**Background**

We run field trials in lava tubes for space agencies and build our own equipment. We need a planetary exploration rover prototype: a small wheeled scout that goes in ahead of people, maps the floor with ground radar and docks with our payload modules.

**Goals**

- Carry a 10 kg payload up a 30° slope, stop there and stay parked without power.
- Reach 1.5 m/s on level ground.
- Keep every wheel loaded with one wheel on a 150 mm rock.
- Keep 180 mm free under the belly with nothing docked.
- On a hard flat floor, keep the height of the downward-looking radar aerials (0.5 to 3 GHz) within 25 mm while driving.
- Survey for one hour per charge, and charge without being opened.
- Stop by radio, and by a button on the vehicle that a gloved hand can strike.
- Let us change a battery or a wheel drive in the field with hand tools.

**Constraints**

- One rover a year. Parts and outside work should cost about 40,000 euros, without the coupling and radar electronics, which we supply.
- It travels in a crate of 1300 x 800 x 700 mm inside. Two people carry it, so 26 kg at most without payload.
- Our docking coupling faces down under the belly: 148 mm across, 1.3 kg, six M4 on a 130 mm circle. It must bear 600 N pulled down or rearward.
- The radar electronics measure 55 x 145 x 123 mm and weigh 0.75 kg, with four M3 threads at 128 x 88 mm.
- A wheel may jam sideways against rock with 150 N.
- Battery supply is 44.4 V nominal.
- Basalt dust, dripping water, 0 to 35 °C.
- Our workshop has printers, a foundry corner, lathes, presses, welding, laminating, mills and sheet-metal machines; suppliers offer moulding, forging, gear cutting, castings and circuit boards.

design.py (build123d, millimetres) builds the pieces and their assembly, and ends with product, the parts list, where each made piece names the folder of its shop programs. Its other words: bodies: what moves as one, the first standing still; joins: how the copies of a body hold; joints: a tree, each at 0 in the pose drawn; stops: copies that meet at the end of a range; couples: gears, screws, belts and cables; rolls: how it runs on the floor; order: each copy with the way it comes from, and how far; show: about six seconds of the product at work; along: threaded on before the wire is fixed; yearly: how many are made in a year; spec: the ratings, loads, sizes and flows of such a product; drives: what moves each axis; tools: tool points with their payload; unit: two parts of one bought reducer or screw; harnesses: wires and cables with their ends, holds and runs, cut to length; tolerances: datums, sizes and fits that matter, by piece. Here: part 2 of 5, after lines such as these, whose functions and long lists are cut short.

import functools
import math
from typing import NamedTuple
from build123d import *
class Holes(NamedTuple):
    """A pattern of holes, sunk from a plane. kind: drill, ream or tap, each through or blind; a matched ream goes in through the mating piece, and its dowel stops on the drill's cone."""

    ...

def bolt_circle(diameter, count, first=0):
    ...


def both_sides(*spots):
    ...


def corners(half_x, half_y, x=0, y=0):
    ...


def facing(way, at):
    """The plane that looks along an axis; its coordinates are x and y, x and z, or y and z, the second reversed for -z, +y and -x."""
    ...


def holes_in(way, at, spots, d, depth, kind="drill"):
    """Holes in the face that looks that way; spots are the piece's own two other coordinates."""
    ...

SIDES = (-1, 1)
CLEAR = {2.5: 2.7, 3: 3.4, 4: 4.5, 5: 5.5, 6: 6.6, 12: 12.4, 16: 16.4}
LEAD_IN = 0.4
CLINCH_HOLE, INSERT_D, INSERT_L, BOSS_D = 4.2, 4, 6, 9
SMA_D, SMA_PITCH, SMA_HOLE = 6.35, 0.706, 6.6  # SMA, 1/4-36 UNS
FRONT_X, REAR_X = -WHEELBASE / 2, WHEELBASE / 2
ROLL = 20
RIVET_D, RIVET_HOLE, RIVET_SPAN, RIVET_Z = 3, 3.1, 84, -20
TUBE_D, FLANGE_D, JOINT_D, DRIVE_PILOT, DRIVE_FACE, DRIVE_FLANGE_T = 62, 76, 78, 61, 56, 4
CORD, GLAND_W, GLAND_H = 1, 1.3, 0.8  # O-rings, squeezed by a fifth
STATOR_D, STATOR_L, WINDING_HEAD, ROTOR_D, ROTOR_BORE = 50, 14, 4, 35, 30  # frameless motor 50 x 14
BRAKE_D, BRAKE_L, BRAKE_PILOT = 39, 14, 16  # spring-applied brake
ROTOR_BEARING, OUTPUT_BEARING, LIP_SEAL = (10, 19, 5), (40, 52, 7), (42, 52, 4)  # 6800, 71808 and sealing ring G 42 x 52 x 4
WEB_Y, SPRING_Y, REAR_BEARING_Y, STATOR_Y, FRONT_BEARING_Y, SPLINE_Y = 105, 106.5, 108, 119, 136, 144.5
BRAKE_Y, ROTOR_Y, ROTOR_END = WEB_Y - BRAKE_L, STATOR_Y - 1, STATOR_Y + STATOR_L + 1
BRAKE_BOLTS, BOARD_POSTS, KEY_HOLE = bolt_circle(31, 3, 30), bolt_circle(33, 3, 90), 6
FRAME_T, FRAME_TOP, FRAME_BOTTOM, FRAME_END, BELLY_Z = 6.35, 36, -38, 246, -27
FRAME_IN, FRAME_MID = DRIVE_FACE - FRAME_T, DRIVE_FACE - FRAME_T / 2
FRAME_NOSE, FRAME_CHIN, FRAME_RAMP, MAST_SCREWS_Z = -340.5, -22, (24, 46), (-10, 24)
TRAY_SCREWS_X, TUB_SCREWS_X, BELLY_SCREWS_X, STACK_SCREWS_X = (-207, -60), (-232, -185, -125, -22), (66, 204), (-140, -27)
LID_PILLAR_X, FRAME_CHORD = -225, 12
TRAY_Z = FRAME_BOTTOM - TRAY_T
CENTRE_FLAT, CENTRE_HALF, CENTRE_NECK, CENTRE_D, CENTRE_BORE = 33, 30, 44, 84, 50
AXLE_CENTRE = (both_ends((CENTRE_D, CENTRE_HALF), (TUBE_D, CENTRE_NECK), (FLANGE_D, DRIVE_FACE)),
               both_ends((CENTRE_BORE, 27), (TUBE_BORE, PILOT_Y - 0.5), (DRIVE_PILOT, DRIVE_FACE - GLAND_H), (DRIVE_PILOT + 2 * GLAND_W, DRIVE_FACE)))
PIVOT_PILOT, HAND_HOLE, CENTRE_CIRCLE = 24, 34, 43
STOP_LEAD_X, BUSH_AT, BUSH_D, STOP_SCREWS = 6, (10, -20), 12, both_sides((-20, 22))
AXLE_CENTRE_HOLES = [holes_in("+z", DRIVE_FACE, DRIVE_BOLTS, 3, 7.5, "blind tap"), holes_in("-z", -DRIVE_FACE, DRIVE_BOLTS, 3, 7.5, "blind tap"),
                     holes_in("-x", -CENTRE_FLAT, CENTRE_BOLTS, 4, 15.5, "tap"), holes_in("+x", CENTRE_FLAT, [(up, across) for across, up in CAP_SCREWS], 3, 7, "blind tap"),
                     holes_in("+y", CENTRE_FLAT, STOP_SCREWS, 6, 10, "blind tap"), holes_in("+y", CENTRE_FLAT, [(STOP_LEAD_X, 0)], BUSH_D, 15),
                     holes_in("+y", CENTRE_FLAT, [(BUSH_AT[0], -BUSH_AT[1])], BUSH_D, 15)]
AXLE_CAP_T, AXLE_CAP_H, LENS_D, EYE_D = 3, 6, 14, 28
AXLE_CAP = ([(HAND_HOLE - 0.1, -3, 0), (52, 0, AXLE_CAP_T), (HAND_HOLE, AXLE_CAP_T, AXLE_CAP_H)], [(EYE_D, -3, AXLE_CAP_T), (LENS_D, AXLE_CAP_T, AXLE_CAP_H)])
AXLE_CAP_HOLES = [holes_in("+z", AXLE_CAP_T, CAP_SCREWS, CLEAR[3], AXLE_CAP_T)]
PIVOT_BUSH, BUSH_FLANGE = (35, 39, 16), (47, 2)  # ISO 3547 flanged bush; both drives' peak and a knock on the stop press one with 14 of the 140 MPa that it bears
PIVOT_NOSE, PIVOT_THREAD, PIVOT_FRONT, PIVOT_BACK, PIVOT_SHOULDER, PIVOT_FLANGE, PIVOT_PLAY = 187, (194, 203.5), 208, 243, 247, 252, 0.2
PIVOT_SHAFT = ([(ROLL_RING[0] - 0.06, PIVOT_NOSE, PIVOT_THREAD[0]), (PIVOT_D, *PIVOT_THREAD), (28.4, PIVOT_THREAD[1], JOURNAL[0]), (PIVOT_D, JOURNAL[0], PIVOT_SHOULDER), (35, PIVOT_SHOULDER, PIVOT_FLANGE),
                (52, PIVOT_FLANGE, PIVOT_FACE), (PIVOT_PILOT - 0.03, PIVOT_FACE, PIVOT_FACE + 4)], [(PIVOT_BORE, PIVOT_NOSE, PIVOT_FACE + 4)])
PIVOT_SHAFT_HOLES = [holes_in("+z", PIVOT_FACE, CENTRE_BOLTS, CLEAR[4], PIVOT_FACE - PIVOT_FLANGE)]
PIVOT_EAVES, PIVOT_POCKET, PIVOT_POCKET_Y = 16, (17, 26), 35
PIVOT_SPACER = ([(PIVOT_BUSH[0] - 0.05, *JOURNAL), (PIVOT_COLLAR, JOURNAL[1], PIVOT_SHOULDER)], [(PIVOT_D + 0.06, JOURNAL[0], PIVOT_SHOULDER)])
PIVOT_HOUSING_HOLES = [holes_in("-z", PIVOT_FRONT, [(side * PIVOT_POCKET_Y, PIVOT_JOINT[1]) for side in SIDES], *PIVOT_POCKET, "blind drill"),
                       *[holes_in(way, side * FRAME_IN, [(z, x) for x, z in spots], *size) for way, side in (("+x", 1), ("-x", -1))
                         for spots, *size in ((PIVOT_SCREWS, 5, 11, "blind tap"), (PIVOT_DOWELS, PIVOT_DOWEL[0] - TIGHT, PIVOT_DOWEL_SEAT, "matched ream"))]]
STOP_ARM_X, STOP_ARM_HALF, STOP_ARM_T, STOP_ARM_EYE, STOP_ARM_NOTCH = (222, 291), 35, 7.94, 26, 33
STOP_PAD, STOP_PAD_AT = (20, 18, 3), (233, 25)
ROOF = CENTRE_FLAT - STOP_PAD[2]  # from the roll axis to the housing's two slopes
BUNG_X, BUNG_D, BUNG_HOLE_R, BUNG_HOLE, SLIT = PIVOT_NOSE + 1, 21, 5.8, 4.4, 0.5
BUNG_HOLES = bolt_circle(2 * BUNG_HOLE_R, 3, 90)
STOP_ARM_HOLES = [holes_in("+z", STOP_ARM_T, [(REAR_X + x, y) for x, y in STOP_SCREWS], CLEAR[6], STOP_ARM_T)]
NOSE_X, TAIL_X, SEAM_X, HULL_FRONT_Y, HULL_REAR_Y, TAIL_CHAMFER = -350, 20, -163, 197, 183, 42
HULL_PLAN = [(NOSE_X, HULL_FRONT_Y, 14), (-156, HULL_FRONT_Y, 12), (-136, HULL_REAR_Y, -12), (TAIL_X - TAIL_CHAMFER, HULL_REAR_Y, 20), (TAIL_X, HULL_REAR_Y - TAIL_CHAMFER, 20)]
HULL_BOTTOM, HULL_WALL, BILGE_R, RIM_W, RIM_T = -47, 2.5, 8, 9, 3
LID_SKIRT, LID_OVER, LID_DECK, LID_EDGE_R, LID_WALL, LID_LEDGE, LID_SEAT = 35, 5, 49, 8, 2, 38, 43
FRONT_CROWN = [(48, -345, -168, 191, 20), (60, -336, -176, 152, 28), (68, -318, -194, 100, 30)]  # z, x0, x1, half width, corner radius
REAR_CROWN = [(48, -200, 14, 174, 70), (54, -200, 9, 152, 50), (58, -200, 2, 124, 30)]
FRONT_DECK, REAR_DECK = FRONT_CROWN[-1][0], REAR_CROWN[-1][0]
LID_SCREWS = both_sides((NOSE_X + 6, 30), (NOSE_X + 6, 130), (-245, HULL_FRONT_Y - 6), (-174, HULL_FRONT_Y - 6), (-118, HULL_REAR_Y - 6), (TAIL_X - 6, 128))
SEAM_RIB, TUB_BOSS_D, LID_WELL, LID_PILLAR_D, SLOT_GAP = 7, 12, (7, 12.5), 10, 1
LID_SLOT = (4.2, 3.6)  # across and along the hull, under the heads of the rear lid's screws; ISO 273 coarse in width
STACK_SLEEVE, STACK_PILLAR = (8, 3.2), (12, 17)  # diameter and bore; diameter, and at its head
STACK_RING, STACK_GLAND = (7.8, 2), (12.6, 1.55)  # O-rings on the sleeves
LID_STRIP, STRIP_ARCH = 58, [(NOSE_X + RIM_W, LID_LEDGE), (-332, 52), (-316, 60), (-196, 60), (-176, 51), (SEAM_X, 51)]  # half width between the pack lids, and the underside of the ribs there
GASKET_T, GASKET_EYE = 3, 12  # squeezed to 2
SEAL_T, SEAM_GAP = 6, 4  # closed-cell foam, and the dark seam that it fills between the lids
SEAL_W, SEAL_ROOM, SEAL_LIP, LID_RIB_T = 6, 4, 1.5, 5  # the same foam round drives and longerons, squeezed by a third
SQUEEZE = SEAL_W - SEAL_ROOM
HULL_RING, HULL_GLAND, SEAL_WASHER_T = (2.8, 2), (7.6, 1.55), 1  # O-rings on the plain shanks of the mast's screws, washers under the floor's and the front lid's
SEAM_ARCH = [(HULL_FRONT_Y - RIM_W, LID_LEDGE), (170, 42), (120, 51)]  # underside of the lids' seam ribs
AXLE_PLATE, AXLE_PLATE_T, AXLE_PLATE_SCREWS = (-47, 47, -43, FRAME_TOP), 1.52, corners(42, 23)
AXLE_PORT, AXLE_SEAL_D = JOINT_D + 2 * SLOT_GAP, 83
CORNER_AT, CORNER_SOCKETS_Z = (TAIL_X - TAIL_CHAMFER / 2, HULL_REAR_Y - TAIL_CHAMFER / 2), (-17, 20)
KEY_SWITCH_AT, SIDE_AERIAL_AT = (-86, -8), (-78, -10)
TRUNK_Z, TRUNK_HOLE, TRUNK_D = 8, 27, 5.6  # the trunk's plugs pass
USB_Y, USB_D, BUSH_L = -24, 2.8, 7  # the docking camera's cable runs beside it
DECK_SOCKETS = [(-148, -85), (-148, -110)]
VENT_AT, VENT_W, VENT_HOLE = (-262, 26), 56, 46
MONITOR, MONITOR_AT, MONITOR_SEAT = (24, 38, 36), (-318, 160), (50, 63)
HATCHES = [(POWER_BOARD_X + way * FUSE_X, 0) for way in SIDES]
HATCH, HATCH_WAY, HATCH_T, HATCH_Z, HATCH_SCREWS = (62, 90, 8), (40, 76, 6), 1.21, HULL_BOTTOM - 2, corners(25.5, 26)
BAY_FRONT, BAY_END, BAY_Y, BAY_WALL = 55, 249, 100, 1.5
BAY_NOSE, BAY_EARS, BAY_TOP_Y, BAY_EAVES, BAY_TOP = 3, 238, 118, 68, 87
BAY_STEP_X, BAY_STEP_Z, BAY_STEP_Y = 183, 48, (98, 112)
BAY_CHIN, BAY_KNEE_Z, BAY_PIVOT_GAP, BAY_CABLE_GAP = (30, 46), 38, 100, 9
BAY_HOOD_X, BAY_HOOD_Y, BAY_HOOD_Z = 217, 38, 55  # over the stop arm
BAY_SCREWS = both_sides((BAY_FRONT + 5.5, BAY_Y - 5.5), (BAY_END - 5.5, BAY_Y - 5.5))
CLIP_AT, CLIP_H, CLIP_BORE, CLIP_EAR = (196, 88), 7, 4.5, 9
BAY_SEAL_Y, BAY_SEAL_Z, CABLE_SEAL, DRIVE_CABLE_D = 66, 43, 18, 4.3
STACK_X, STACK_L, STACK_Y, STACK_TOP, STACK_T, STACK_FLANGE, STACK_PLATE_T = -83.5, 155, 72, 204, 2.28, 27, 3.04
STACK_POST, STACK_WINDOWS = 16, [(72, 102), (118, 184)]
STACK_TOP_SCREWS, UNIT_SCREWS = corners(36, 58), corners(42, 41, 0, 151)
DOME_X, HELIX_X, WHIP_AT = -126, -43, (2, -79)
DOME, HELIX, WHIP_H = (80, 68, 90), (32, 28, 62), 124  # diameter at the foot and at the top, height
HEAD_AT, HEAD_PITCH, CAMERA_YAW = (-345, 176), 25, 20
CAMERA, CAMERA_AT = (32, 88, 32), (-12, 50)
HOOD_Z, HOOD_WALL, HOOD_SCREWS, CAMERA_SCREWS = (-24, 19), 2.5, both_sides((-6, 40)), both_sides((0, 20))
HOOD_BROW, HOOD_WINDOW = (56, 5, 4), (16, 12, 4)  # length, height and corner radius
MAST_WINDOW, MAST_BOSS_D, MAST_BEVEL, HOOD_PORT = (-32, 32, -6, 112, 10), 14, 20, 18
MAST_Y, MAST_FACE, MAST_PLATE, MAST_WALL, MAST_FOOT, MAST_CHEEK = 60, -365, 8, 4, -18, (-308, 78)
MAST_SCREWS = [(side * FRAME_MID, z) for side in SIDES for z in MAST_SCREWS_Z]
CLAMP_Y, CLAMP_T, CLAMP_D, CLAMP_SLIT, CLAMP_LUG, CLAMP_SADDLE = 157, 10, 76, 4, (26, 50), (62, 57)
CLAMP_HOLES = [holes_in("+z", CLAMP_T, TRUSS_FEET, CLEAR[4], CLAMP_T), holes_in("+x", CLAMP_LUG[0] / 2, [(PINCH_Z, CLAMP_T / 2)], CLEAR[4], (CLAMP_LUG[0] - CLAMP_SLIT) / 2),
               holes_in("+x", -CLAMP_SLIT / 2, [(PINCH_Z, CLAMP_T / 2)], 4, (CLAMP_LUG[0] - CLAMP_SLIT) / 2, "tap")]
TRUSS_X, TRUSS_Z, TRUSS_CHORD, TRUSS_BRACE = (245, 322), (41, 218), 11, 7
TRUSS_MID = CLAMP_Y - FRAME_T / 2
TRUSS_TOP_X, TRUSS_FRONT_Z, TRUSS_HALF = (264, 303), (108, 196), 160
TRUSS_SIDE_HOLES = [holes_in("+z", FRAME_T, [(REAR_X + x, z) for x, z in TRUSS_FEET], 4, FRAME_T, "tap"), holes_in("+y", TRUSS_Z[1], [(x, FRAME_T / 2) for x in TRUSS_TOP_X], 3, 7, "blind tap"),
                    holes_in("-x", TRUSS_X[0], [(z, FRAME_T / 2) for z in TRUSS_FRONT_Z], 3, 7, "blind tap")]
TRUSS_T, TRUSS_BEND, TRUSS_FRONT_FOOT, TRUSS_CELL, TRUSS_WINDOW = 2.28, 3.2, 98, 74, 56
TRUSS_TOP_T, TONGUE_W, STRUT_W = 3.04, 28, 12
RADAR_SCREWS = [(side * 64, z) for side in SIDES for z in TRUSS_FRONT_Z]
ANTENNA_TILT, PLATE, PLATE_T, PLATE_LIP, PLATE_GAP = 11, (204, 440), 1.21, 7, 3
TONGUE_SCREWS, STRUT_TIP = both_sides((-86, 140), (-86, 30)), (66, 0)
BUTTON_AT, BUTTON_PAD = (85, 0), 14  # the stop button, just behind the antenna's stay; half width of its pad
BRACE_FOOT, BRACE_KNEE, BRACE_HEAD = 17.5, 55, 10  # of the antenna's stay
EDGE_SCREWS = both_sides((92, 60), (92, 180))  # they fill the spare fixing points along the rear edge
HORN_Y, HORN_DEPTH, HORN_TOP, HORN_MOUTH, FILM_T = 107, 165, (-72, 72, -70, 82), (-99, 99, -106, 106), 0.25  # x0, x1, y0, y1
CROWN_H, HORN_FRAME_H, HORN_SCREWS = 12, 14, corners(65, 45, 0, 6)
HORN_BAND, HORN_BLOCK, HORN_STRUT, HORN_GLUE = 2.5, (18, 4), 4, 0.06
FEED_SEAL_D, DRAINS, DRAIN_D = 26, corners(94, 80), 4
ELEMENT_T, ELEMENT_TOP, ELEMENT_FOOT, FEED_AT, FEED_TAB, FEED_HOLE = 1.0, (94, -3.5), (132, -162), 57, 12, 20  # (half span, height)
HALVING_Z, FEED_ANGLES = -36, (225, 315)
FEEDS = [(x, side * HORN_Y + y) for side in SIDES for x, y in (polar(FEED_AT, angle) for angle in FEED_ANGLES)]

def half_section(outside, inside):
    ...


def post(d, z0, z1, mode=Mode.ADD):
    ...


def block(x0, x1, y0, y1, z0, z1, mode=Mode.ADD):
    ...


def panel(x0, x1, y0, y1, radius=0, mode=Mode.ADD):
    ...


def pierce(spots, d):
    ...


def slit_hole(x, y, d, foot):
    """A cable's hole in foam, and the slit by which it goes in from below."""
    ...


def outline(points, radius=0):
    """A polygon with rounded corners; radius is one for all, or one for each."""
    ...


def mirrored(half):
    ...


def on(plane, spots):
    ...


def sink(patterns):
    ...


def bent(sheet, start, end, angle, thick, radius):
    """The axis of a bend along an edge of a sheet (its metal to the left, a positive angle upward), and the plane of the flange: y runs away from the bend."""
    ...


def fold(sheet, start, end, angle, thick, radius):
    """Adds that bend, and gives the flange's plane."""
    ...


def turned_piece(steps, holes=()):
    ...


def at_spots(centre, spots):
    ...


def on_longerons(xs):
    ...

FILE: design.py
# ---- Rear axle and roll joint ----


def make_axle_centre():
    """Joins both rear drives to the pivot shaft. z runs along the axle, y is up."""
    with BuildPart() as centre:
        revolve(half_section(*AXLE_CENTRE), Axis.Z)
        with PolarLocations(0, 4):
            block(CENTRE_FLAT, CENTRE_D, -CENTRE_FLAT, CENTRE_FLAT, -CENTRE_HALF - 1, CENTRE_HALF + 1, Mode.SUBTRACT)
        with Locations(Plane.YZ):
            for side, d in zip(SIDES, (PIVOT_PILOT, HAND_HOLE)):
                post(d, 0, side * CENTRE_FLAT, Mode.SUBTRACT)
                post(d + 2 * GLAND_W, side * (CENTRE_FLAT - GLAND_H), side * CENTRE_FLAT, Mode.SUBTRACT)
        sink(AXLE_CENTRE_HOLES)
    return centre.part


def make_axle_cap():
    """Closes the hand hole, and holds the camera that reads the docking markers."""
    return turned_piece(AXLE_CAP, AXLE_CAP_HOLES)


def make_pivot_shaft():
    """Hollow for the rear harness; M30 x 1 for the locknut."""
    return turned_piece(PIVOT_SHAFT, PIVOT_SHAFT_HOLES)


def make_pivot_bung():
    """Foam round the three bundles and the camera's cable in the pivot's mouth, against dust; they go in by its slits."""
    with BuildPart() as bung:
        with BuildSketch():
            Circle(BUNG_D / 2)
            pierce(BUNG_HOLES, BUNG_HOLE)
            with PolarLocations(0, 3, 90):
                panel(BUNG_HOLE_R, BUNG_D, -SLIT / 2, SLIT / 2, mode=Mode.SUBTRACT)
            slit_hole(0, 0, USB_D, -BUNG_D)
        extrude(amount=SEAL_T)
    return bung.part


def pivot_profile():
    ridge = ROOF / math.cos(math.radians(ROLL))
    eaves = (ridge - PIVOT_EAVES) / math.tan(math.radians(ROLL))
    with BuildSketch() as profile:
        panel(-FRAME_IN, FRAME_IN, BELLY_Z, PIVOT_EAVES)
        add(outline([(-eaves, PIVOT_EAVES), (eaves, PIVOT_EAVES), (0, ridge)]))
        fillet(profile.vertices().filter_by_position(Axis.X, -eaves - 1, eaves + 1), 9)
    return profile.sketch


def make_pivot_housing():
    """A flanged bush is pressed into each end of its bore. The slopes of its roof carry the stop pads, and its foot shuts the bay against the belly plate.

    Roll stop and both drives' peak put 97 N m into each end: four M5 grip 109, and the two dowels alone would bear it with 88 MPa on the longeron.
    """
    with BuildPart() as housing:
        extrude(Plane.XY.offset(PIVOT_FRONT) * pivot_profile(), PIVOT_BACK - PIVOT_FRONT)
        post(PIVOT_BUSH[1], PIVOT_FRONT, PIVOT_BACK, Mode.SUBTRACT)
        chamfer([face.inner_wires()[0].edge() for face in housing.faces().filter_by(Plane.XY)], LEAD_IN)
        sink(PIVOT_HOUSING_HOLES)
    return housing.part


def make_pivot_spacer():
    """The hard-anodised journal. The locknut clamps it solid between thrust ring and shoulder, so that its length sets the end play."""
    return turned_piece(PIVOT_SPACER)


def make_stop_arm():
    """Reaches forward over the pivot housing and lands flat on a pad: 35 N m lifts a wheel, and twice that is 2.8 kN there, 215 MPa here."""
    with BuildPart() as arm:
        with BuildSketch():
            panel(*STOP_ARM_X, -STOP_ARM_HALF, STOP_ARM_HALF, 4)
            pierce([(PIVOT_SHOULDER, 0)], STOP_ARM_EYE)
            pierce([(REAR_X + STOP_LEAD_X, 0)], STOP_ARM_NOTCH)
        extrude(amount=STOP_ARM_T)
        sink(STOP_ARM_HOLES)
    return arm.part


def make_stop_pad():
    """Rubber of 90 Shore A, which gives one degree under a knock."""
    with BuildPart() as pad:
        with BuildSketch():
            RectangleRounded(*STOP_PAD[:2], 1)
        extrude(amount=STOP_PAD[2])
    return pad.part




def hull_plan(out=0):
    """The hull's outline, grown by out."""
    sharp = Wire.make_polygon(mirrored([(x, y) for x, y, _ in HULL_PLAN]))
    grown = (sharp.offset_2d(out, kind=Kind.INTERSECTION) if out else sharp).vertices()
    half = [tuple(grown.sort_by_distance((x, y, 0))[0])[:2] for x, y, _ in HULL_PLAN]
    radii = [abs(r + out) for _, _, r in HULL_PLAN]
    return outline(mirrored(half), radii + radii[::-1])


def hull_slab(out, z0, z1, lower_r=0, upper_r=0):
    with BuildPart() as slab:
        extrude(Plane.XY.offset(z0) * hull_plan(out), z1 - z0)
        for end, radius in ((0, lower_r), (-1, upper_r)):
            if radius:
                fillet(slab.faces().sort_by(Axis.Z)[end].edges(), radius)
    return slab.part


def corner_seat(side, z):
    """On the slanted rear corner of the hull: z points out, x toward the bay."""
    return Plane((CORNER_AT[0], side * CORNER_AT[1], z), (1, -side, 0), (1, side, 0)).location


KEY_SWITCH_SEAT = Plane((KEY_SWITCH_AT[0], HULL_REAR_Y, KEY_SWITCH_AT[1]), (1, 0, 0), (0, 1, 0)).location
SIDE_AERIAL_SEAT = Plane((SIDE_AERIAL_AT[0], -HULL_REAR_Y, SIDE_AERIAL_AT[1]), (1, 0, 0), (0, -1, 0)).location
AXLE_PLATE_SEATS = [Plane((FRONT_X, side * HULL_FRONT_Y, 0), (-side, 0, 0), (0, side, 0)) for side in SIDES]
WALL_INSERTS = [place for seat in AXLE_PLATE_SEATS for place in on(seat, AXLE_PLATE_SCREWS)]
RIM_INSERTS = on(facing("+z", FRAME_TOP), LID_SCREWS)
HATCH_INSERTS = [on(facing("-z", HATCH_Z), at_spots(hatch, HATCH_SCREWS)) for hatch in HATCHES]
USB_SEAT = Plane.YZ.offset(TAIL_X).location * Pos(USB_Y, TRUNK_Z)
AXLE_SEAL_SEATS = [seat.offset(-SEAL_T) for seat in AXLE_PLATE_SEATS]
FRAME_SEAL_X = TAIL_X - SEAL_LIP - SEAL_T


def axle_seal_outline():
    half = TUBE_D / 2 + SEAL_ROOM
    with BuildSketch() as sketch:
        Circle(AXLE_SEAL_D / 2)
        panel(-half, half, FRAME_TOP, AXLE_SEAL_D, mode=Mode.SUBTRACT)
        panel(SEAL_LIP - half, half - SEAL_LIP, 0, FRAME_TOP)
    return sketch.sketch


@functools.cache
def whole_tub():
    floor, collar = HULL_BOTTOM + HULL_WALL, SEAL_ROOM + HULL_WALL
    with BuildPart() as tub:
        add(hull_slab(0, HULL_BOTTOM, FRAME_TOP, BILGE_R))
        add(hull_slab(-HULL_WALL, floor, FRAME_TOP - RIM_T, BILGE_R - HULL_WALL), mode=Mode.SUBTRACT)
        add(hull_slab(-RIM_W, 0, FRAME_TOP), mode=Mode.SUBTRACT)
        with BuildSketch(Plane.YZ.offset(SEAM_X)):  # rib at which the two halves are bonded
            panel(1 - HULL_FRONT_Y, HULL_FRONT_Y - 1, HULL_BOTTOM + 1, FRAME_TOP - 1, BILGE_R)
            panel(SEAM_RIB - HULL_FRONT_Y, HULL_FRONT_Y - SEAM_RIB, TRAY_Z - 3, 2 * FRAME_TOP, 4, Mode.SUBTRACT)
        extrude(amount=RIM_T, both=True)
        with Locations(*on_longerons(TUB_SCREWS_X)):
            post(TUB_BOSS_D, floor - 1, TRAY_Z)
            post(CLEAR[3], HULL_BOTTOM, TRAY_Z, Mode.SUBTRACT)
        with Locations(*on(Plane.YZ, MAST_SCREWS)):  # the mast's screws clamp these onto the longerons
            post(TUB_BOSS_D, NOSE_X + 1, FRAME_NOSE)
            post(CLEAR[3], NOSE_X, FRAME_NOSE, Mode.SUBTRACT)
        for side in SIDES:  # collars that hold the foam seals
            block(FRONT_X - HULL_WALL - AXLE_SEAL_D / 2, FRONT_X + HULL_WALL + AXLE_SEAL_D / 2, side * (HULL_FRONT_Y - SEAL_T - SEAL_LIP), side * (HULL_FRONT_Y - HULL_WALL), floor, FRAME_TOP)
            block(TAIL_X - RIM_W, TAIL_X - HULL_WALL, side * (FRAME_IN - collar), side * (DRIVE_FACE + collar), floor, FRAME_TOP)
        with Locations(*RIM_INSERTS):  # lands under the gasket's eyes
            post(GASKET_EYE, -RIM_T, 0)
        with Locations(*WALL_INSERTS, *RIM_INSERTS):
            post(BOSS_D, -INSERT_L - 3, -1)
            post(INSERT_D, -INSERT_L - 1.5, 0, Mode.SUBTRACT)
        with Locations(*HATCH_INSERTS[0], *HATCH_INSERTS[1]):  # the hatches stop on these feet
            post(LID_WELL[0], HATCH_Z - floor, 0)
            post(BOSS_D, -INSERT_L - 2.8, HATCH_Z - floor + 1)
            post(INSERT_D, -INSERT_L - 1.5, 0, Mode.SUBTRACT)
        with BuildSketch(Plane.XY.offset(HULL_BOTTOM)), Locations(*HATCHES):
            RectangleRounded(*HATCH_WAY)
        extrude(amount=HULL_WALL, mode=Mode.SUBTRACT)
        with Locations(USB_SEAT):
            post(BUSH_D + 2 * HULL_WALL, -BUSH_L, -1)
            post(BUSH_D, -BUSH_L, 0, Mode.SUBTRACT)
        with BuildSketch(Plane.XZ):  # the front drives drop into these slots; the ports pass the long key and a whole drive, while the tub stays on
            with Locations((FRONT_X, 0)):
                Circle(AXLE_PORT / 2)
            with Locations((FRONT_X, FRAME_TOP)):
                SlotCenterToCenter(2 * FRAME_TOP, TUBE_D + 2 * SLOT_GAP, rotation=90)
        extrude(amount=HULL_FRONT_Y, both=True, mode=Mode.SUBTRACT)
        for side in SIDES:
            block(TAIL_X - RIM_W - 1, TAIL_X, side * (FRAME_IN - SLOT_GAP), side * (DRIVE_FACE + SLOT_GAP), FRAME_BOTTOM - SLOT_GAP, FRAME_TOP, Mode.SUBTRACT)
            block(FRAME_SEAL_X, FRAME_SEAL_X + SEAL_T, side * (FRAME_IN - SEAL_ROOM), side * (DRIVE_FACE + SEAL_ROOM), FRAME_BOTTOM - SEAL_ROOM, FRAME_TOP, Mode.SUBTRACT)
        for seat in AXLE_SEAL_SEATS:
            extrude(seat * axle_seal_outline(), SEAL_T, mode=Mode.SUBTRACT)
        with Locations(KEY_SWITCH_SEAT, *[corner_seat(side, z) for side in SIDES for z in CORNER_SOCKETS_Z]):
            post(CLEAR[12], -HULL_WALL - 1, 1, Mode.SUBTRACT)
        with Locations(SIDE_AERIAL_SEAT):
            post(SMA_HOLE, -HULL_WALL - 1, 1, Mode.SUBTRACT)
        sink([holes_in("+x", TAIL_X, [(0, TRUNK_Z)], TRUNK_HOLE, HULL_WALL)])
    return tub.part


def half_of(whole, keep, gap=0):
    with BuildPart() as half:
        add(whole)
        split(bisect_by=Plane.YZ.offset(SEAM_X - gap), keep=keep)
    return half.part


def make_front_tub():
    return half_of(whole_tub(), Keep.BOTTOM)


def make_rear_tub():
    return half_of(whole_tub(), Keep.TOP)


def lid_body(wall):
    """The lid's skin, or with a wall the room under it: a rounded deck from which two crowns rise."""
    with BuildPart() as body:
        add(hull_slab(LID_OVER - wall, LID_SKIRT - wall, LID_DECK - wall, upper_r=LID_EDGE_R - wall))
        for rows in (FRONT_CROWN, REAR_CROWN):
            for z, x0, x1, half, radius in rows:
                with BuildSketch(Plane.XY.offset(z - wall)):
                    panel(x0 + wall / 2, x1 - wall / 2, wall / 2 - half, half - wall / 2, radius)
            loft()
    return body.part


@functools.cache
def whole_lid():
    with BuildPart() as room:
        add(lid_body(LID_WALL))
        with Locations(*LID_SCREWS):  # the wells' walls run right up into the skin
            post(LID_WELL[1], LID_LEDGE, FRONT_DECK, Mode.SUBTRACT)
        with BuildSketch(Plane.YZ.offset(SEAM_X - SEAM_GAP - LID_RIB_T)):  # a rib on each side of the seam
            panel(-HULL_FRONT_Y - LID_OVER, HULL_FRONT_Y + LID_OVER, LID_LEDGE, FRONT_DECK)
            add(outline(SEAM_ARCH + [(-y, z) for y, z in SEAM_ARCH[::-1]]), mode=Mode.SUBTRACT)
        extrude(amount=LID_RIB_T + SEAM_GAP + RIM_T, mode=Mode.SUBTRACT)
        rib = outline([(NOSE_X - LID_OVER, FRONT_DECK), (NOSE_X - LID_OVER, LID_LEDGE), *STRIP_ARCH, (SEAM_X, FRONT_DECK)])
        for side in SIDES:  # and of the pack lids' seams
            extrude(Plane.XZ.offset(side * (LID_STRIP - RIM_T)) * rib, side * (LID_RIB_T + SEAM_GAP + RIM_T), mode=Mode.SUBTRACT)
    with BuildPart() as lid:
        add(lid_body(0))
        add(room.part, mode=Mode.SUBTRACT)
        with BuildSketch(Plane.XY.offset(LID_LEDGE)):  # ledge that presses the gasket
            add(hull_plan(LID_OVER - 1))
            add(hull_plan(-RIM_W), mode=Mode.SUBTRACT)
        extrude(amount=LID_WALL)
        with Locations(*LID_SCREWS):  # screw wells, whose feet stop on the tub
            post(LID_WELL[0], FRAME_TOP, LID_LEDGE)
            post(LID_WELL[0], LID_SEAT, FRONT_DECK, Mode.SUBTRACT)
            post(CLEAR[3], FRAME_TOP, LID_SEAT, Mode.SUBTRACT)
        with Locations(*on_longerons(STACK_SCREWS_X)):  # pillars round the metal sleeves that carry the stack onto the frame
            post(STACK_PILLAR[0], FRAME_TOP, REAR_DECK - 1)
            post(STACK_PILLAR[1], REAR_DECK - 2 * LID_WALL, REAR_DECK - 1)
            post(STACK_SLEEVE[0] + 0.4, FRAME_TOP, REAR_DECK, Mode.SUBTRACT)
            post(STACK_GLAND[0], REAR_DECK - STACK_GLAND[1], REAR_DECK, Mode.SUBTRACT)
        with Locations(*on_longerons([LID_PILLAR_X])):  # pillars under the strip between the pack lids
            post(LID_PILLAR_D, FRAME_TOP, FRONT_DECK - 1)
            post(CLEAR[3], FRAME_TOP, FRONT_DECK, Mode.SUBTRACT)
        with BuildSketch(Plane.XY.offset(MONITOR_SEAT[0])):
            with Locations(MONITOR_AT):
                RectangleRounded(MONITOR[0] + 2, MONITOR[1] + 2, 4)
        extrude(amount=MONITOR_SEAT[1] - MONITOR_SEAT[0])
        with Locations(MONITOR_AT, *DECK_SOCKETS):
            post(CLEAR[12], LID_SEAT, FRONT_DECK, Mode.SUBTRACT)
        block(TAIL_X, TAIL_X + LID_OVER, -DRIVE_FACE - 1, DRIVE_FACE + 1, LID_SKIRT, FRAME_TOP + 1, Mode.SUBTRACT)
        with Locations((*VENT_AT, FRONT_DECK)):
            Box(VENT_HOLE, VENT_HOLE, 4 * LID_WALL, mode=Mode.SUBTRACT)
    return lid.part


def make_front_lid():
    """The strip under the camera mast, which stays on."""
    with BuildPart() as lid:
        add(half_of(whole_lid(), Keep.BOTTOM, SEAM_GAP))
        for way, side in (("-y", -1), ("+y", 1)):
            split(bisect_by=facing(way, side * LID_STRIP), keep=Keep.BOTTOM)
    return lid.part


def pack_lid(seam):
    """Lies wholly beside the camera mast, and opens the hull over one pack."""
    with BuildPart() as lid:
        add(half_of(whole_lid(), Keep.BOTTOM, SEAM_GAP))
        split(bisect_by=seam, keep=Keep.TOP)
    return lid.part


def make_left_pack_lid():
    return pack_lid(facing("-y", -LID_STRIP - SEAM_GAP))


def make_right_pack_lid():
    return pack_lid(facing("+y", LID_STRIP + SEAM_GAP))


def make_rear_lid():
    """Its screws stand in short slots: lid and tub may shrink 1.2 apart across the hull, and 0.6 along it."""
    with BuildPart() as lid:
        add(half_of(whole_lid(), Keep.TOP))
        with BuildSketch(Plane.XY.offset(FRAME_TOP)), Locations(*[(x, y) for x, y in LID_SCREWS if x > SEAM_X]):
            SlotOverall(*LID_SLOT, rotation=90)
        extrude(amount=LID_SEAT - FRAME_TOP, mode=Mode.SUBTRACT)
    return lid.part

def make_seam_seal():
    """Stuck to the rear lid's rib, whose outline it has; the front and pack lids are pushed back against it."""
    rib = Plane.YZ.offset(SEAM_X).to_local_coords(make_rear_lid().faces().sort_by(Axis.X)[0])
    with BuildPart() as seal:
        with BuildSketch():
            add(rib)
            panel(-2 * HULL_FRONT_Y, 2 * HULL_FRONT_Y, 0, LID_LEDGE, mode=Mode.SUBTRACT)
        extrude(amount=SEAL_T)
    return seal.part


def make_strip_seal():
    """Stuck to each side of the front lid; a pack lid is pushed in against it."""
    rib = Plane.XZ.offset(LID_STRIP).to_local_coords(make_front_lid().faces().sort_by(Axis.Y)[0])
    with BuildPart() as seal:
        with BuildSketch():
            add(rib)
            panel(2 * NOSE_X, SEAM_X - SEAL_T, LID_LEDGE, 2 * FRONT_DECK, mode=Mode.INTERSECT)
        extrude(amount=SEAL_T)
    return seal.part


def make_axle_seal():
    with BuildPart() as seal:
        with BuildSketch():
            add(axle_seal_outline())
            pierce([(0, 0)], TUBE_D - 2 * SQUEEZE)
        extrude(amount=SEAL_T)
    return seal.part


def make_frame_seal():
    """Lines the slot by which a longeron leaves the hull; half of its squeeze is drawn into each."""
    half, foot = FRAME_T / 2 + SEAL_ROOM + SQUEEZE / 2, FRAME_BOTTOM - SEAL_ROOM - SQUEEZE / 2
    with BuildPart() as seal:
        with BuildSketch():
            panel(-half, half, foot, FRAME_TOP)
            panel(SEAL_W - half, half - SEAL_W, foot + SEAL_W, 2 * FRAME_TOP, 0.5, Mode.SUBTRACT)
        extrude(amount=SEAL_T)
    return seal.part


def make_lid_gasket():
    """Lies loose, located by the lids' feet, so that the tub can be dropped from the frame."""
    with BuildPart() as gasket:
        with BuildSketch():
            add(hull_plan())
            add(hull_plan(-RIM_W), mode=Mode.SUBTRACT)
            with Locations(*LID_SCREWS):
                Circle(GASKET_EYE / 2)
            pierce(LID_SCREWS, LID_WELL[0] + 0.4)
        extrude(amount=GASKET_T)
    return gasket.part


def make_axle_plate():
    """Shuts the foam seal into the tub's slot round a front drive."""
    with BuildPart() as plate:
        with BuildSketch():
            panel(*AXLE_PLATE, 6)
            pierce([(0, 0)], TUBE_D + 2 * SLOT_GAP)
            pierce(AXLE_PLATE_SCREWS, CLEAR[3])
        extrude(amount=AXLE_PLATE_T)
    return plate.part


def make_fuse_hatch():
    """One under each end of the power board: all fuses are changed from below."""
    with BuildPart() as hatch:
        with BuildSketch():
            RectangleRounded(*HATCH)
            pierce(HATCH_SCREWS, CLEAR[3])
        extrude(amount=HATCH_T)
    return hatch.part


def make_hatch_gasket():
    with BuildPart() as gasket:
        with BuildSketch():
            RectangleRounded(*HATCH)
            RectangleRounded(*HATCH_WAY, mode=Mode.SUBTRACT)
            pierce(HATCH_SCREWS, LID_WELL[0] + 0.4)
        extrude(amount=GASKET_T)
    return gasket.part


def bay_body(wall):
    """The bay cover's skin, or with a wall the room in it."""
    foot, top = BELLY_Z - wall, BAY_TOP - wall
    ears = BAY_STEP_X - wall if wall else BAY_EARS
    side = [(BAY_FRONT + wall, foot), (BAY_END - wall, foot), (BAY_END - wall, BAY_STEP_Z - wall), (ears, BAY_STEP_Z - wall), (ears, top), (BAY_NOSE + wall, top),
            (BAY_NOSE + wall, BAY_EAVES + wall), (BAY_CHIN[0] + wall / 2, BAY_EAVES + wall), (BAY_FRONT + wall, BAY_CHIN[1] + wall / 2)]
    half = [(BAY_Y - wall, foot), (BAY_Y - wall, BAY_KNEE_Z), (BAY_TOP_Y - wall, BAY_EAVES), (BAY_TOP_Y - wall, top)]
    with BuildPart() as body:
        extrude(Plane.XZ * outline(side, [0, 0, 3 - wall, 0, 3 - wall, 4 - wall, 4 - wall, 6, 6]), BAY_TOP_Y + 1, both=True)
        extrude(Plane.YZ * outline(half + [(-y, z) for y, z in half[::-1]], [0, 30, 8, 4 - wall, 4 - wall, 8, 30, 0]), BAY_END + 1, mode=Mode.INTERSECT)
    return body.part


def frame_section(out):
    """Pivot housing and longerons, seen along the rover and grown by out."""
    slope = math.radians(ROLL)
    ridge, inner, outer = (ROOF + out) / math.cos(slope), FRAME_IN - out, DRIVE_FACE + out
    half = [((ridge - PIVOT_EAVES - out) / math.tan(slope), PIVOT_EAVES + out), (inner, PIVOT_EAVES + out), (inner, FRAME_TOP + out), (outer, FRAME_TOP + out), (outer, BELLY_Z)]
    return outline([(0, ridge), *half, *[(-y, z) for y, z in half[::-1]]])


def make_bay_cover():
    """Keeps dust and splashes from coupling, plugs and roll encoder: a bulkhead shuts them off from the stop arm's opening, and foam lines every notch."""
    low, high = BAY_STEP_Y
    with BuildPart() as room:
        add(bay_body(BAY_WALL))
        with BuildSketch(Plane.YZ.offset(PIVOT_FRONT - BAY_WALL)):  # the bulkhead
            panel(-BAY_TOP_Y, BAY_TOP_Y, BELLY_Z, BAY_STEP_Z)
            add(frame_section(SEAL_ROOM), mode=Mode.SUBTRACT)
        extrude(amount=BAY_WALL, mode=Mode.SUBTRACT)
    with BuildPart() as cover:
        add(bay_body(0))
        add(room.part, mode=Mode.SUBTRACT)
        extrude(Plane.YZ.offset(BAY_STEP_X) * outline([(-low, BAY_STEP_Z), (low, BAY_STEP_Z), (high, BAY_TOP + 1), (-high, BAY_TOP + 1)]), BAY_END, mode=Mode.SUBTRACT)  # the radar box swings here
        with Locations(*on(facing("-z", BELLY_Z), BAY_SCREWS)):
            post(BOSS_D + 1, -INSERT_L - 3, 0)
            post(INSERT_D, -INSERT_L - 1.5, 0, Mode.SUBTRACT)
        with BuildSketch(Plane.YZ.offset(BAY_FRONT)):  # longerons and harness come in
            with Locations(*[(side * FRAME_MID, BELLY_Z) for side in SIDES]):
                Rectangle(FRAME_T + 1, 2 * (FRAME_TOP - BELLY_Z) + 1)
            with Locations((0, BELLY_Z), (USB_Y, BELLY_Z)):
                SlotCenterToCenter(2 * (TRUNK_Z - BELLY_Z), BAY_CABLE_GAP, rotation=90)
        extrude(amount=BAY_WALL, mode=Mode.SUBTRACT)
        for wall, mode in ((0, Mode.ADD), (BAY_WALL, Mode.SUBTRACT)):  # hood over the stop arm
            block(BAY_HOOD_X + wall, BAY_END, wall - BAY_HOOD_Y, BAY_HOOD_Y - wall, BAY_STEP_Z - BAY_WALL - wall, BAY_HOOD_Z - wall, mode)
        block(BAY_END - 4, BAY_END, -BAY_PIVOT_GAP / 2, BAY_PIVOT_GAP / 2, BELLY_Z, BAY_STEP_Z - BAY_WALL - 0.5, Mode.SUBTRACT)  # pivot and stop arm go out
        with BuildSketch(Plane.XZ):  # rear drive cables
            with Locations((CLIP_AT[0], BELLY_Z)):
                SlotCenterToCenter(2 * CLIP_H, BAY_CABLE_GAP, rotation=90)
        extrude(amount=BAY_Y, both=True, mode=Mode.SUBTRACT)
    return cover.part


def make_bulkhead_seal():
    """Stuck behind the bay cover's bulkhead; it comes down over longerons and pivot housing."""
    with BuildPart() as seal:
        with BuildSketch():
            panel(-BAY_SEAL_Y, BAY_SEAL_Y, BELLY_Z, BAY_STEP_Z - BAY_WALL)
            add(frame_section(-SQUEEZE), mode=Mode.SUBTRACT)
        extrude(amount=SEAL_T)
    return seal.part


def make_bay_seal():
    """Stuck inside the bay cover's front; it comes down over longerons, trunk and the camera's cable."""
    with BuildPart() as seal:
        with BuildSketch():
            panel(-BAY_SEAL_Y, BAY_SEAL_Y, BELLY_Z, BAY_SEAL_Z)
            for side in SIDES:
                panel(side * (FRAME_IN + SQUEEZE), side * (DRIVE_FACE - SQUEEZE), 2 * BELLY_Z, FRAME_TOP - SQUEEZE, 0.5, Mode.SUBTRACT)
            for y, d in ((0, TRUNK_D), (USB_Y, USB_D)):
                slit_hole(y, TRUNK_Z, d, BELLY_Z)
        extrude(amount=SEAL_T)
    return seal.part


def make_cable_seal():
    """Stuck inside the bay cover's side, round a rear drive's cable."""
    with BuildPart() as seal:
        with BuildSketch():
            panel(-CABLE_SEAL / 2, CABLE_SEAL / 2, 0, CABLE_SEAL)
            slit_hole(0, CLIP_H, DRIVE_CABLE_D, 0)
        extrude(amount=SEAL_T)
    return seal.part


# ---- Stack and cameras ----


def make_stack_side():
    """A channel: the outer face is z = 0, y is the height, and both flanges fold inward."""
    half, low, high, leg = STACK_L / 2, REAR_DECK + 2 * STACK_T, STACK_TOP - 2 * STACK_T, STACK_Y - 2 * STACK_T
    feet = [(x - STACK_X, leg - FRAME_MID) for x in STACK_SCREWS_X]
    sheet = Plane.XY.offset(-STACK_T)
    with BuildPart() as side:
        with BuildSketch(sheet):
            panel(-half, half, low, high)
            for z0, z1 in STACK_WINDOWS:
                panel(STACK_POST - half, half - STACK_POST, z0, z1, 5, Mode.SUBTRACT)
            pierce(UNIT_SCREWS, CLEAR[3])
        extrude(amount=STACK_T)
        with BuildSketch(fold(sheet, (-half, low), (half, low), -90, STACK_T, STACK_T)):
            panel(-half, half, 0, STACK_FLANGE - 2 * STACK_T)
            pierce(feet, 3.6)
        extrude(amount=STACK_T)
        with BuildSketch(fold(sheet, (half, high), (-half, high), -90, STACK_T, STACK_T)):
            panel(-half, half, 0, STACK_FLANGE - 2 * STACK_T)
            pierce(feet, 8)  # the driver passes to the foot's screws
            pierce([(x, leg - y) for x, y in STACK_TOP_SCREWS if y > 0], CLINCH_HOLE)
        extrude(amount=STACK_T)
    return side.part


def make_stack_top():
    with BuildPart() as top:
        with BuildSketch():
            panel(DOME_X - DOME[0] / 2, STACK_X + STACK_L / 2, -STACK_Y, STACK_Y, 4)
            with Locations((WHIP_AT[0] - 8, WHIP_AT[1] + 8)):
                SlotCenterPoint((0, 0), (8, -8), 16)
            pierce([(DOME_X, 0), (HELIX_X, 0)], CLEAR[12])
            pierce([WHIP_AT], SMA_HOLE)
            pierce(at_spots((STACK_X, 0), STACK_TOP_SCREWS), 3.6)
        extrude(amount=STACK_PLATE_T)
    return top.part


HEAD = Location((HEAD_AT[0], 0, HEAD_AT[1]), (0, -HEAD_PITCH, 0))
CAMERA_SEATS = [Location((CAMERA_AT[0], side * CAMERA_AT[1], 0), (0, 0, -side * CAMERA_YAW)) for side in SIDES]


def make_camera_hood():
    """Two sleeves in a vee, open to the front; each has a raised brow, and a window in its end."""
    deep, wide, high = (size / 2 + 0.3 for size in CAMERA)
    half = [tuple((CAMERA_SEATS[1] * Pos(x, y)).position)[:2] for x, y in ((-deep, -wide - HOOD_WALL), (-deep, wide + HOOD_WALL), (deep + HOOD_WALL, wide + HOOD_WALL), (deep + HOOD_WALL, 8 - wide))]
    with BuildPart() as hood:
        extrude(Plane.XY.offset(HOOD_Z[0]) * outline(mirrored(half), 2), HOOD_Z[1] - HOOD_Z[0])
        chamfer(hood.faces().sort_by(Axis.Z)[-1].edges(), 1)
        for side, seat in zip(SIDES, CAMERA_SEATS):
            with BuildSketch(Plane(seat * Plane.YZ.offset(-deep).location)):
                panel(side * (wide + HOOD_WALL - HOOD_BROW[0]), side * (wide + HOOD_WALL - 2), 0, HOOD_Z[1] + HOOD_BROW[1], HOOD_BROW[2])
            extrude(amount=2 * deep)
            with BuildSketch(Plane(seat * Plane.XZ.offset(-side * wide).location)):
                RectangleRounded(*HOOD_WINDOW)
            extrude(amount=2 * HOOD_WALL, both=True, mode=Mode.SUBTRACT)
        with Locations(*CAMERA_SEATS):
            block(-deep - 1, deep, -wide, wide, -high - 0.3, CAMERA[2] / 2, Mode.SUBTRACT)
            with Locations(Plane.YZ):
                post(HOOD_PORT, 0, deep + 2 * HOOD_WALL, Mode.SUBTRACT)
            with Locations(*CAMERA_SCREWS):
                post(CLEAR[3], 0, HOOD_Z[1], Mode.SUBTRACT)
                post(LID_WELL[0], HOOD_Z[1], HOOD_Z[1] + HOOD_BROW[1], Mode.SUBTRACT)
        sink([holes_in("-z", HOOD_Z[0], HOOD_SCREWS, INSERT_D, INSERT_L + 2)])
    return hood.part


def make_camera_mast():
    """Screwed through the hull's nose to the longerons; two cheeks reach back over the lid and carry a slanted shelf."""
    shelf = Plane(HEAD * Pos(0, 0, HOOD_Z[0]))
    back = MAST_FACE + MAST_PLATE
    with BuildPart() as room:
        block(back, 0, MAST_WALL - MAST_Y, MAST_Y - MAST_WALL, 0, HEAD_AT[1])
        split(bisect_by=shelf.offset(-MAST_WALL), keep=Keep.BOTTOM)
    with BuildPart() as mast:
        extrude(Plane.XZ * outline([(MAST_FACE, MAST_FOOT), (back, MAST_FOOT), (back, MAST_CHEEK[1] - MAST_BEVEL), (back + MAST_BEVEL, MAST_CHEEK[1]), MAST_CHEEK, (MAST_CHEEK[0] - 18, HEAD_AT[1]), (MAST_FACE, HEAD_AT[1])],
                                   [0, 0, 0, 6, 6]), MAST_Y, both=True)
        split(bisect_by=shelf, keep=Keep.BOTTOM)
        add(room.part, mode=Mode.SUBTRACT)
        with BuildSketch(Plane.YZ.offset(MAST_FACE)):
            panel(*MAST_WINDOW)
        extrude(amount=MAST_PLATE, mode=Mode.SUBTRACT)
        with Locations(*on(Plane.YZ, MAST_SCREWS)):
            post(MAST_BOSS_D, back, NOSE_X)
            post(CLEAR[3], MAST_FACE, NOSE_X, Mode.SUBTRACT)
            post(HULL_GLAND[0], NOSE_X - HULL_GLAND[1], NOSE_X, Mode.SUBTRACT)
        sink([Holes(shelf, HOOD_SCREWS, CLEAR[3], MAST_WALL)])
    return mast.part


# ---- Radar ----


def clamp_profile():
    with BuildSketch() as profile:
        Circle(CLAMP_D / 2)
        panel(-CLAMP_SADDLE[0] / 2, CLAMP_SADDLE[0] / 2, 0, CLAMP_SADDLE[1])
        panel(-CLAMP_LUG[0] / 2, CLAMP_LUG[0] / 2, -CLAMP_LUG[1], 0)
        fillet(profile.vertices().filter_by_position(Axis.Y, -CLAMP_D / 2, CLAMP_SADDLE[1]), 8)
        fillet(profile.vertices().group_by(Axis.Y)[0], 2)
    return profile.sketch


def make_axle_clamp():
    """A slit collar on the gear housing, with a saddle for the truss."""
    with BuildPart() as clamp:
        extrude(clamp_profile(), CLAMP_T)
        post(TUBE_D, 0, CLAMP_T, Mode.SUBTRACT)
        block(-CLAMP_SLIT / 2, CLAMP_SLIT / 2, -CLAMP_LUG[1], 0, 0, CLAMP_T, Mode.SUBTRACT)
        sink(CLAMP_HOLES)
    return clamp.part


def lattice(x0, x1, y0, y1, crossed=True):
    """The windows that one diagonal brace, or two, leave of a field."""
    with BuildSketch() as windows:
        panel(x0, x1, y0, y1)
        with Locations(((x0 + x1) / 2, (y0 + y1) / 2)):
            for way in SIDES[: 1 + crossed]:
                Rectangle(2 * math.hypot(x1 - x0, y1 - y0), TRUSS_BRACE, rotation=way * math.degrees(math.atan2(y1 - y0, x1 - x0)), mode=Mode.SUBTRACT)
        fillet(windows.vertices(), 3)
    return windows.sketch


def make_truss_side():
    with BuildPart() as side:
        with BuildSketch():
            panel(*TRUSS_X, *TRUSS_Z, 2)
            add(lattice(TRUSS_X[0] + TRUSS_CHORD, TRUSS_X[1] - TRUSS_CHORD, CLAMP_SADDLE[1], TRUSS_Z[1] - TRUSS_CHORD, False), mode=Mode.SUBTRACT)
        extrude(amount=FRAME_T)
        sink(TRUSS_SIDE_HOLES)
    return side.part


def make_truss_front():
    """Carries the radar box. x runs across the rover, y is up."""
    low, high = TRUSS_FRONT_FOOT + TRUSS_CHORD, TRUSS_Z[1] - TRUSS_CHORD
    with BuildPart() as front:
        with BuildSketch():
            panel(-TRUSS_HALF, TRUSS_HALF, TRUSS_FRONT_FOOT, TRUSS_Z[1], 3)
            panel(-TRUSS_WINDOW, TRUSS_WINDOW, low, high, 8, Mode.SUBTRACT)
            with GridLocations(3 * TRUSS_CELL - 3, 0, 2, 1):
                add(lattice(-TRUSS_CELL / 2, TRUSS_CELL / 2, low, high), mode=Mode.SUBTRACT)
            pierce(RADAR_SCREWS + [(side * TRUSS_MID, z) for side in SIDES for z in TRUSS_FRONT_Z], CLEAR[3])
        extrude(amount=TRUSS_T)
    return front.part


TONGUE_BEND = (Plane.XY, (TRUSS_X[1], -TRUSS_HALF), (TRUSS_X[1], TRUSS_HALF), ANTENNA_TILT, TRUSS_TOP_T, TRUSS_BEND)
PLATE_SEAT = bent(*TONGUE_BEND)[1].location * Location((0, PLATE_GAP + PLATE[0] / 2, 0), (0, 0, 90))


def make_truss_top():
    """A lattice whose tongue, bent up, reaches over the antenna plate with two struts, which end in the stop button's pad."""
    root, (tip, _) = -PLATE_GAP - PLATE[0] / 2, STRUT_TIP
    with BuildPart() as top:
        with BuildSketch():
            panel(*TRUSS_X, -TRUSS_HALF, TRUSS_HALF)
            with GridLocations(0, TRUSS_CELL, 1, 4):
                add(lattice(TRUSS_X[0] + TRUSS_CHORD, TRUSS_X[1] - TRUSS_CHORD, (TRUSS_BRACE - TRUSS_CELL) / 2, (TRUSS_CELL - TRUSS_BRACE) / 2), mode=Mode.SUBTRACT)
            pierce(both_sides(*[(x, TRUSS_MID) for x in TRUSS_TOP_X]), CLEAR[3])
        extrude(amount=TRUSS_TOP_T)
        fold(*TONGUE_BEND)
        with BuildSketch(Plane(PLATE_SEAT)):
            add(outline(mirrored([(root, TRUSS_HALF), (root + TONGUE_W, TRUSS_HALF)]), [0, 5, 5]))
            for x, y in TONGUE_SCREWS[:2]:
                SlotCenterPoint(((x + tip) / 2, y / 2), (x, y), STRUT_W)
            panel(tip - 0.75 * STRUT_W, BUTTON_AT[0] + BUTTON_PAD, -BUTTON_PAD, BUTTON_PAD, 6)
            pierce([*TONGUE_SCREWS, STRUT_TIP], CLEAR[3])
            pierce([BUTTON_AT], CLEAR[16])
        extrude(amount=TRUSS_TOP_T)
    return top.part


BRACE_X = REAR_X + CENTRE_FLAT + AXLE_CAP_T
BRACE_SEAT = Plane.XZ.offset(-FRAME_T / 2).location
BRACE_TOP = Plane(BRACE_SEAT.inverse() * Pos(0, 0, TRUSS_Z[1]) * PLATE_SEAT * Pos(*STRUT_TIP, -PLATE_T))
ANTENNA_STAY_HOLES = [Holes(BRACE_TOP, [(0, 0)], 3, 7, "blind tap"), holes_in("+x", BRACE_X + TRUSS_BRACE, [(CENTRE_CIRCLE / 2, FRAME_T / 2)], CLEAR[3], TRUSS_BRACE)]


def make_antenna_stay():
    """Rises between the horns from the axle to the struts' tip. The antenna then rings at 33 Hz, over twice the cleats' fastest beat, with 0.13 mm and 5 MPa a g"""
    knee, neck = Vector(BRACE_X + TRUSS_BRACE / 2, BRACE_KNEE), Vector(tuple(BRACE_TOP.offset(-BRACE_HEAD).origin)[:2])
    with BuildPart() as stay:
        with BuildSketch():
            panel(BRACE_X, BRACE_X + TRUSS_BRACE, BRACE_FOOT, BRACE_KNEE)
            SlotCenterPoint((knee + neck) / 2, neck, TRUSS_BRACE)
            with Locations(Location(neck, ANTENNA_TILT)):
                panel(-TRUSS_BRACE / 2, TRUSS_BRACE / 2, 0, BRACE_HEAD)
        extrude(amount=FRAME_T)
        sink(ANTENNA_STAY_HOLES)
    return stay.part


def on_horns(spots):
    return [(side * x, side * (HORN_Y + y)) for side in SIDES for x, y in spots]


def make_antenna_plate():
    """The antenna's ground plane, with four lips. Its top is z = 0."""
    x, y = (size / 2 - 2 * PLATE_T for size in PLATE)
    sheet = Plane.XY.offset(-PLATE_T)
    round_trip = [(-x, -y), (x, -y), (x, y), (-x, y), (-x, -y)]
    with BuildPart() as plate:
        with BuildSketch(sheet):
            panel(-x, x, -y, y)
            pierce(TONGUE_SCREWS + EDGE_SCREWS, CLINCH_HOLE)
            pierce([*on_horns(HORN_SCREWS), STRUT_TIP], CLEAR[3])
            pierce([BUTTON_AT], CLEAR[16])
            pierce(FEEDS, FEED_HOLE)
        extrude(amount=PLATE_T)
        for start, end in zip(round_trip, round_trip[1:]):
            with BuildSketch(fold(sheet, start, end, -90, PLATE_T, PLATE_T)):
                Rectangle(math.dist(start, end), PLATE_LIP - 2 * PLATE_T, align=(Align.CENTER, Align.MIN))
            extrude(amount=PLATE_T)
    return plate.part


def horn_section(depth, inset):
    x0, x1, y0, y1 = (a + (b - a) * depth / HORN_DEPTH for a, b in zip(HORN_TOP, HORN_MOUTH))
    with BuildSketch(Plane.XY.offset(-depth)) as section:
        panel(x0 + inset, x1 - inset, y0 + inset, y1 - inset)
    return section.sketch


def make_horn_cover():
    """Film folded down on four sides from the horn's top."""
    flare = [abs(b - a) for a, b in zip(HORN_TOP, HORN_MOUTH)]
    angles = [math.atan2(HORN_DEPTH, f) for f in flare]
    setback = [2 * FILM_T * math.tan(angle / 2) for angle in angles]
    x0, x1, y0, y1 = (edge + way * s for edge, way, s in zip(HORN_TOP, (1, -1, 1, -1), setback))
    flaps = [((x0, y1), (x0, y0), 0, 3, 2), ((x1, y0), (x1, y1), 1, 2, 3), ((x0, y0), (x1, y0), 2, 0, 1), ((x1, y1), (x0, y1), 3, 1, 0)]  # edge, its side, the sides at its start and end
    sheet = Plane.XY.offset(-FILM_T)
    with BuildPart() as cover:
        with BuildSketch(sheet):
            panel(x0, x1, y0, y1)
            pierce(HORN_SCREWS, CLEAR[3])
            pierce(bolt_circle(2 * FEED_AT, 4, 45), FEED_HOLE)
        extrude(amount=FILM_T)
        for start, end, own, first, last in flaps:
            half, slant = math.dist(start, end) / 2, math.hypot(HORN_DEPTH, flare[own]) - setback[own] - 0.2
            with BuildSketch(fold(sheet, start, end, -math.degrees(angles[own]), FILM_T, FILM_T)):
                Polygon((-half, 0), (half, 0), (half + flare[first], slant), (-half - flare[last], slant), align=None)
            extrude(amount=FILM_T)
    return cover.part


def horn_ring(top, bottom, reach, groove):
    """A band inside the film, with a grooved block in each corner for the crossed elements."""
    outside = [horn_section(depth, FILM_T + HORN_GLUE) for depth in (top, bottom)]
    with BuildPart() as room:
        loft([horn_section(depth, FILM_T + HORN_BAND) for depth in (top, bottom)])
        with PolarLocations(0, 4, 45):
            block(reach - HORN_BLOCK[0], 2 * reach, -HORN_BLOCK[1], HORN_BLOCK[1], -bottom, -top, Mode.SUBTRACT)
    with BuildPart() as ring:
        loft(outside)
        add(room.part, mode=Mode.SUBTRACT)
        with PolarLocations(0, 4, 45):
            block(0, reach, -ELEMENT_T / 2 - 0.15, ELEMENT_T / 2 + 0.15, *groove, Mode.SUBTRACT)
    return ring.part


def make_horn_crown():
    """Its four struts reach down to the frame, and the film's seams are glued shut on them."""
    with BuildPart() as crown:
        add(horn_ring(FILM_T, CROWN_H, ELEMENT_TOP[0] + 2.5, (-CROWN_H, ELEMENT_TOP[1])))
        chamfer(crown.faces().sort_by(Axis.Z)[-1].outer_wire().edges(), FILM_T)
        for i, k in corners(1, 1):
            for depth in (CROWN_H, HORN_DEPTH - HORN_FRAME_H):
                x, y, z = horn_section(depth, FILM_T + HORN_GLUE).vertices().sort_by(Axis((0, 0, 0), (i, k, 0)))[-1]
                with BuildSketch(Plane.XY.offset(z)):
                    panel(x, x - i * HORN_STRUT, y, y - k * HORN_STRUT)
            loft()
        with Locations(*HORN_SCREWS):
            post(BOSS_D + 3, -INSERT_L - 4, -FILM_T)
            post(INSERT_D, -INSERT_L - 2, 0, Mode.SUBTRACT)
    return crown.part


def make_horn_frame():
    return horn_ring(HORN_DEPTH - HORN_FRAME_H, HORN_DEPTH, ELEMENT_FOOT[0] + 0.5, (ELEMENT_FOOT[1], HORN_FRAME_H - HORN_DEPTH))


def make_horn_floor():
    with BuildPart() as floor:
        with BuildSketch():
            panel(*HORN_MOUTH, 1)
            pierce(DRAINS, DRAIN_D)
        extrude(amount=FILM_T)
    return floor.part


def make_feed_seal():
    """Bedded in silicone under the film, it closes the feed hole round an element's tab and the legs of its jack."""
    with BuildPart() as seal:
        with BuildSketch():
            Circle(FEED_SEAL_D / 2)
            SlotOverall(FEED_TAB + 0.4, ELEMENT_T + 1.2, mode=Mode.SUBTRACT)
        extrude(amount=GASKET_T)
    return seal.part


def antenna_element(slot_from):
    """A printed Vivaldi pair with a tab for its SMA jack. Two cross in each horn, halved into each other."""
    (top, z1), (foot, z0) = ELEMENT_TOP, ELEMENT_FOOT
    with BuildPart() as element:
        with BuildSketch():
            add(outline([(-foot, z0), (foot, z0), (top, z1), (FEED_AT + FEED_TAB / 2, z1), (FEED_AT + FEED_TAB / 2, PLATE_T), (FEED_AT - FEED_TAB / 2, PLATE_T), (FEED_AT - FEED_TAB / 2, z1), (-top, z1)],
                        [1, 1, 1, 1, 0, 0, 1, 1]))
            with Locations((0, slot_from)):
                SlotCenterToCenter(2 * abs(HALVING_Z - slot_from), ELEMENT_T + 0.3, rotation=90, mode=Mode.SUBTRACT)
        extrude(amount=ELEMENT_T)
    return element.part


def make_upper_element():
    return antenna_element(ELEMENT_FOOT[1])


def make_lower_element():
    return antenna_element(ELEMENT_TOP[1])


# ---- Bought parts ----

SCREW_HEADS = {("ISO4762", 2.5): (4.5, 2.5, 2), ("ISO4762", 3): (5.5, 3, 2.5), ("ISO4762", 4): (7, 4, 3), ("ISO4762", 5): (8.5, 5, 4), ("ISO4762", 6): (10, 6, 5), ("ISO7380", 3): (5.7, 1.65, 2), ("ISO7380", 4): (7.6, 2.2, 2.5)}  # diameter, height, key


def hexagon(flats, z0, z1, mode=Mode.ADD):
    extrude(Plane.XY.offset(z0) * outline(bolt_circle(flats / math.cos(math.pi / 6), 6)), z1 - z0, mode=mode)


def make_screw(standard, d, length):
    head, high, key = SCREW_HEADS[standard, d]
    with BuildPart() as screw:
        post(d, -length, 0)
        if standard == "ISO7380":
            Cone(head / 2, key * 0.75, high, align=(Align.CENTER, Align.CENTER, Align.MIN))
        else:
            post(head, 0, high)
        hexagon(key, high / 2, high, Mode.SUBTRACT)
    return screw.part


def make_round(*steps, bore=0):
    """A plain round part from steps (diameter, from, to)."""
    with BuildPart() as part:
        for step in steps:
            post(*step)
        if bore:
            post(bore, min(step[1] for step in steps), max(step[2] for step in steps), Mode.SUBTRACT)
    return part.part


def make_ring(bore, outside, width):
    """A ground ring with broken edges."""
    return turned_piece(([(outside, 0, width)], [(bore, 0, width)]))


def make_o_ring(bore, cord=CORD):
    with BuildPart() as ring:
        Torus((bore + cord) / 2, cord / 2)
    return ring.part


def make_docking_camera():
    return make_bushed([(EYE_D - 0.2, -3, AXLE_CAP_T), (LENS_D - 0.1, AXLE_CAP_T, AXLE_CAP_H + 2)], (9, AXLE_CAP_H + 1, AXLE_CAP_H + 2))


def make_race(bearing, outer):
    bore, outside, width = bearing
    parting = bore + (outside - bore) * (1 / 3 if bearing == ROTOR_BEARING else 1 / 2)
    with BuildPart() as race:
        post(outside if outer else parting - 0.1, 0, width)
        Hole((parting + 0.1 if outer else bore) / 2)
        chamfer(race.edges().filter_by(GeomType.CIRCLE).group_by(SortBy.RADIUS)[-1 if outer else 0], 0.3)
        if outer:
            post(parting + 1.1, width / 3 - 0.03, 2 * width / 3 + 0.03, Mode.SUBTRACT)
        else:
            post(parting + 1, width / 3, 2 * width / 3)
            Hole(bore / 2)
    return race.part


def make_nut(d, flats, high):
    with BuildPart() as nut:
        hexagon(flats, 0, high)
        Hole(d / 2)
    return nut.part


def make_rivet(length):
    with BuildPart() as rivet:
        post(RIVET_D, -length, 0)
        with Locations(Plane.XY, facing("-z", -length)):
            Cone(2.6, 1, 1.8, align=(Align.CENTER, Align.CENTER, Align.MIN))
    return rivet.part


def make_stator():
    with BuildPart() as stator:
        add(make_ring(ROTOR_D, STATOR_D - 0.05, STATOR_L))
        post(46, -WINDING_HEAD, STATOR_L + WINDING_HEAD)
        Hole(ROTOR_D / 2 + 0.4)
    return stator.part


BRAKE_DISC = [(14, WEB_Y - 10, WEB_Y - 4), (26, WEB_Y - 4, WEB_Y - 2)]


def make_brake():
    """Coil, armature and end plate round the disc. It carries the board's posts on its back."""
    with BuildPart() as brake:
        revolve(half_section([(BRAKE_D, BRAKE_Y, WEB_Y), (BRAKE_PILOT - 0.03, WEB_Y, WEB_Y + 1.2)], [(ROTOR_BEARING[0] + 2, BRAKE_Y, WEB_Y + 1.2)]), Axis.Z)
        for d, z0, z1 in BRAKE_DISC:
            post(d + 0.6, z0 - 0.1, z1 + 0.1, Mode.SUBTRACT)
        sink([holes_in("-z", BRAKE_Y, BRAKE_BOLTS, 3.2, BRAKE_L), holes_in("-z", BRAKE_Y, BOARD_POSTS, 3, 8)])
    return brake.part
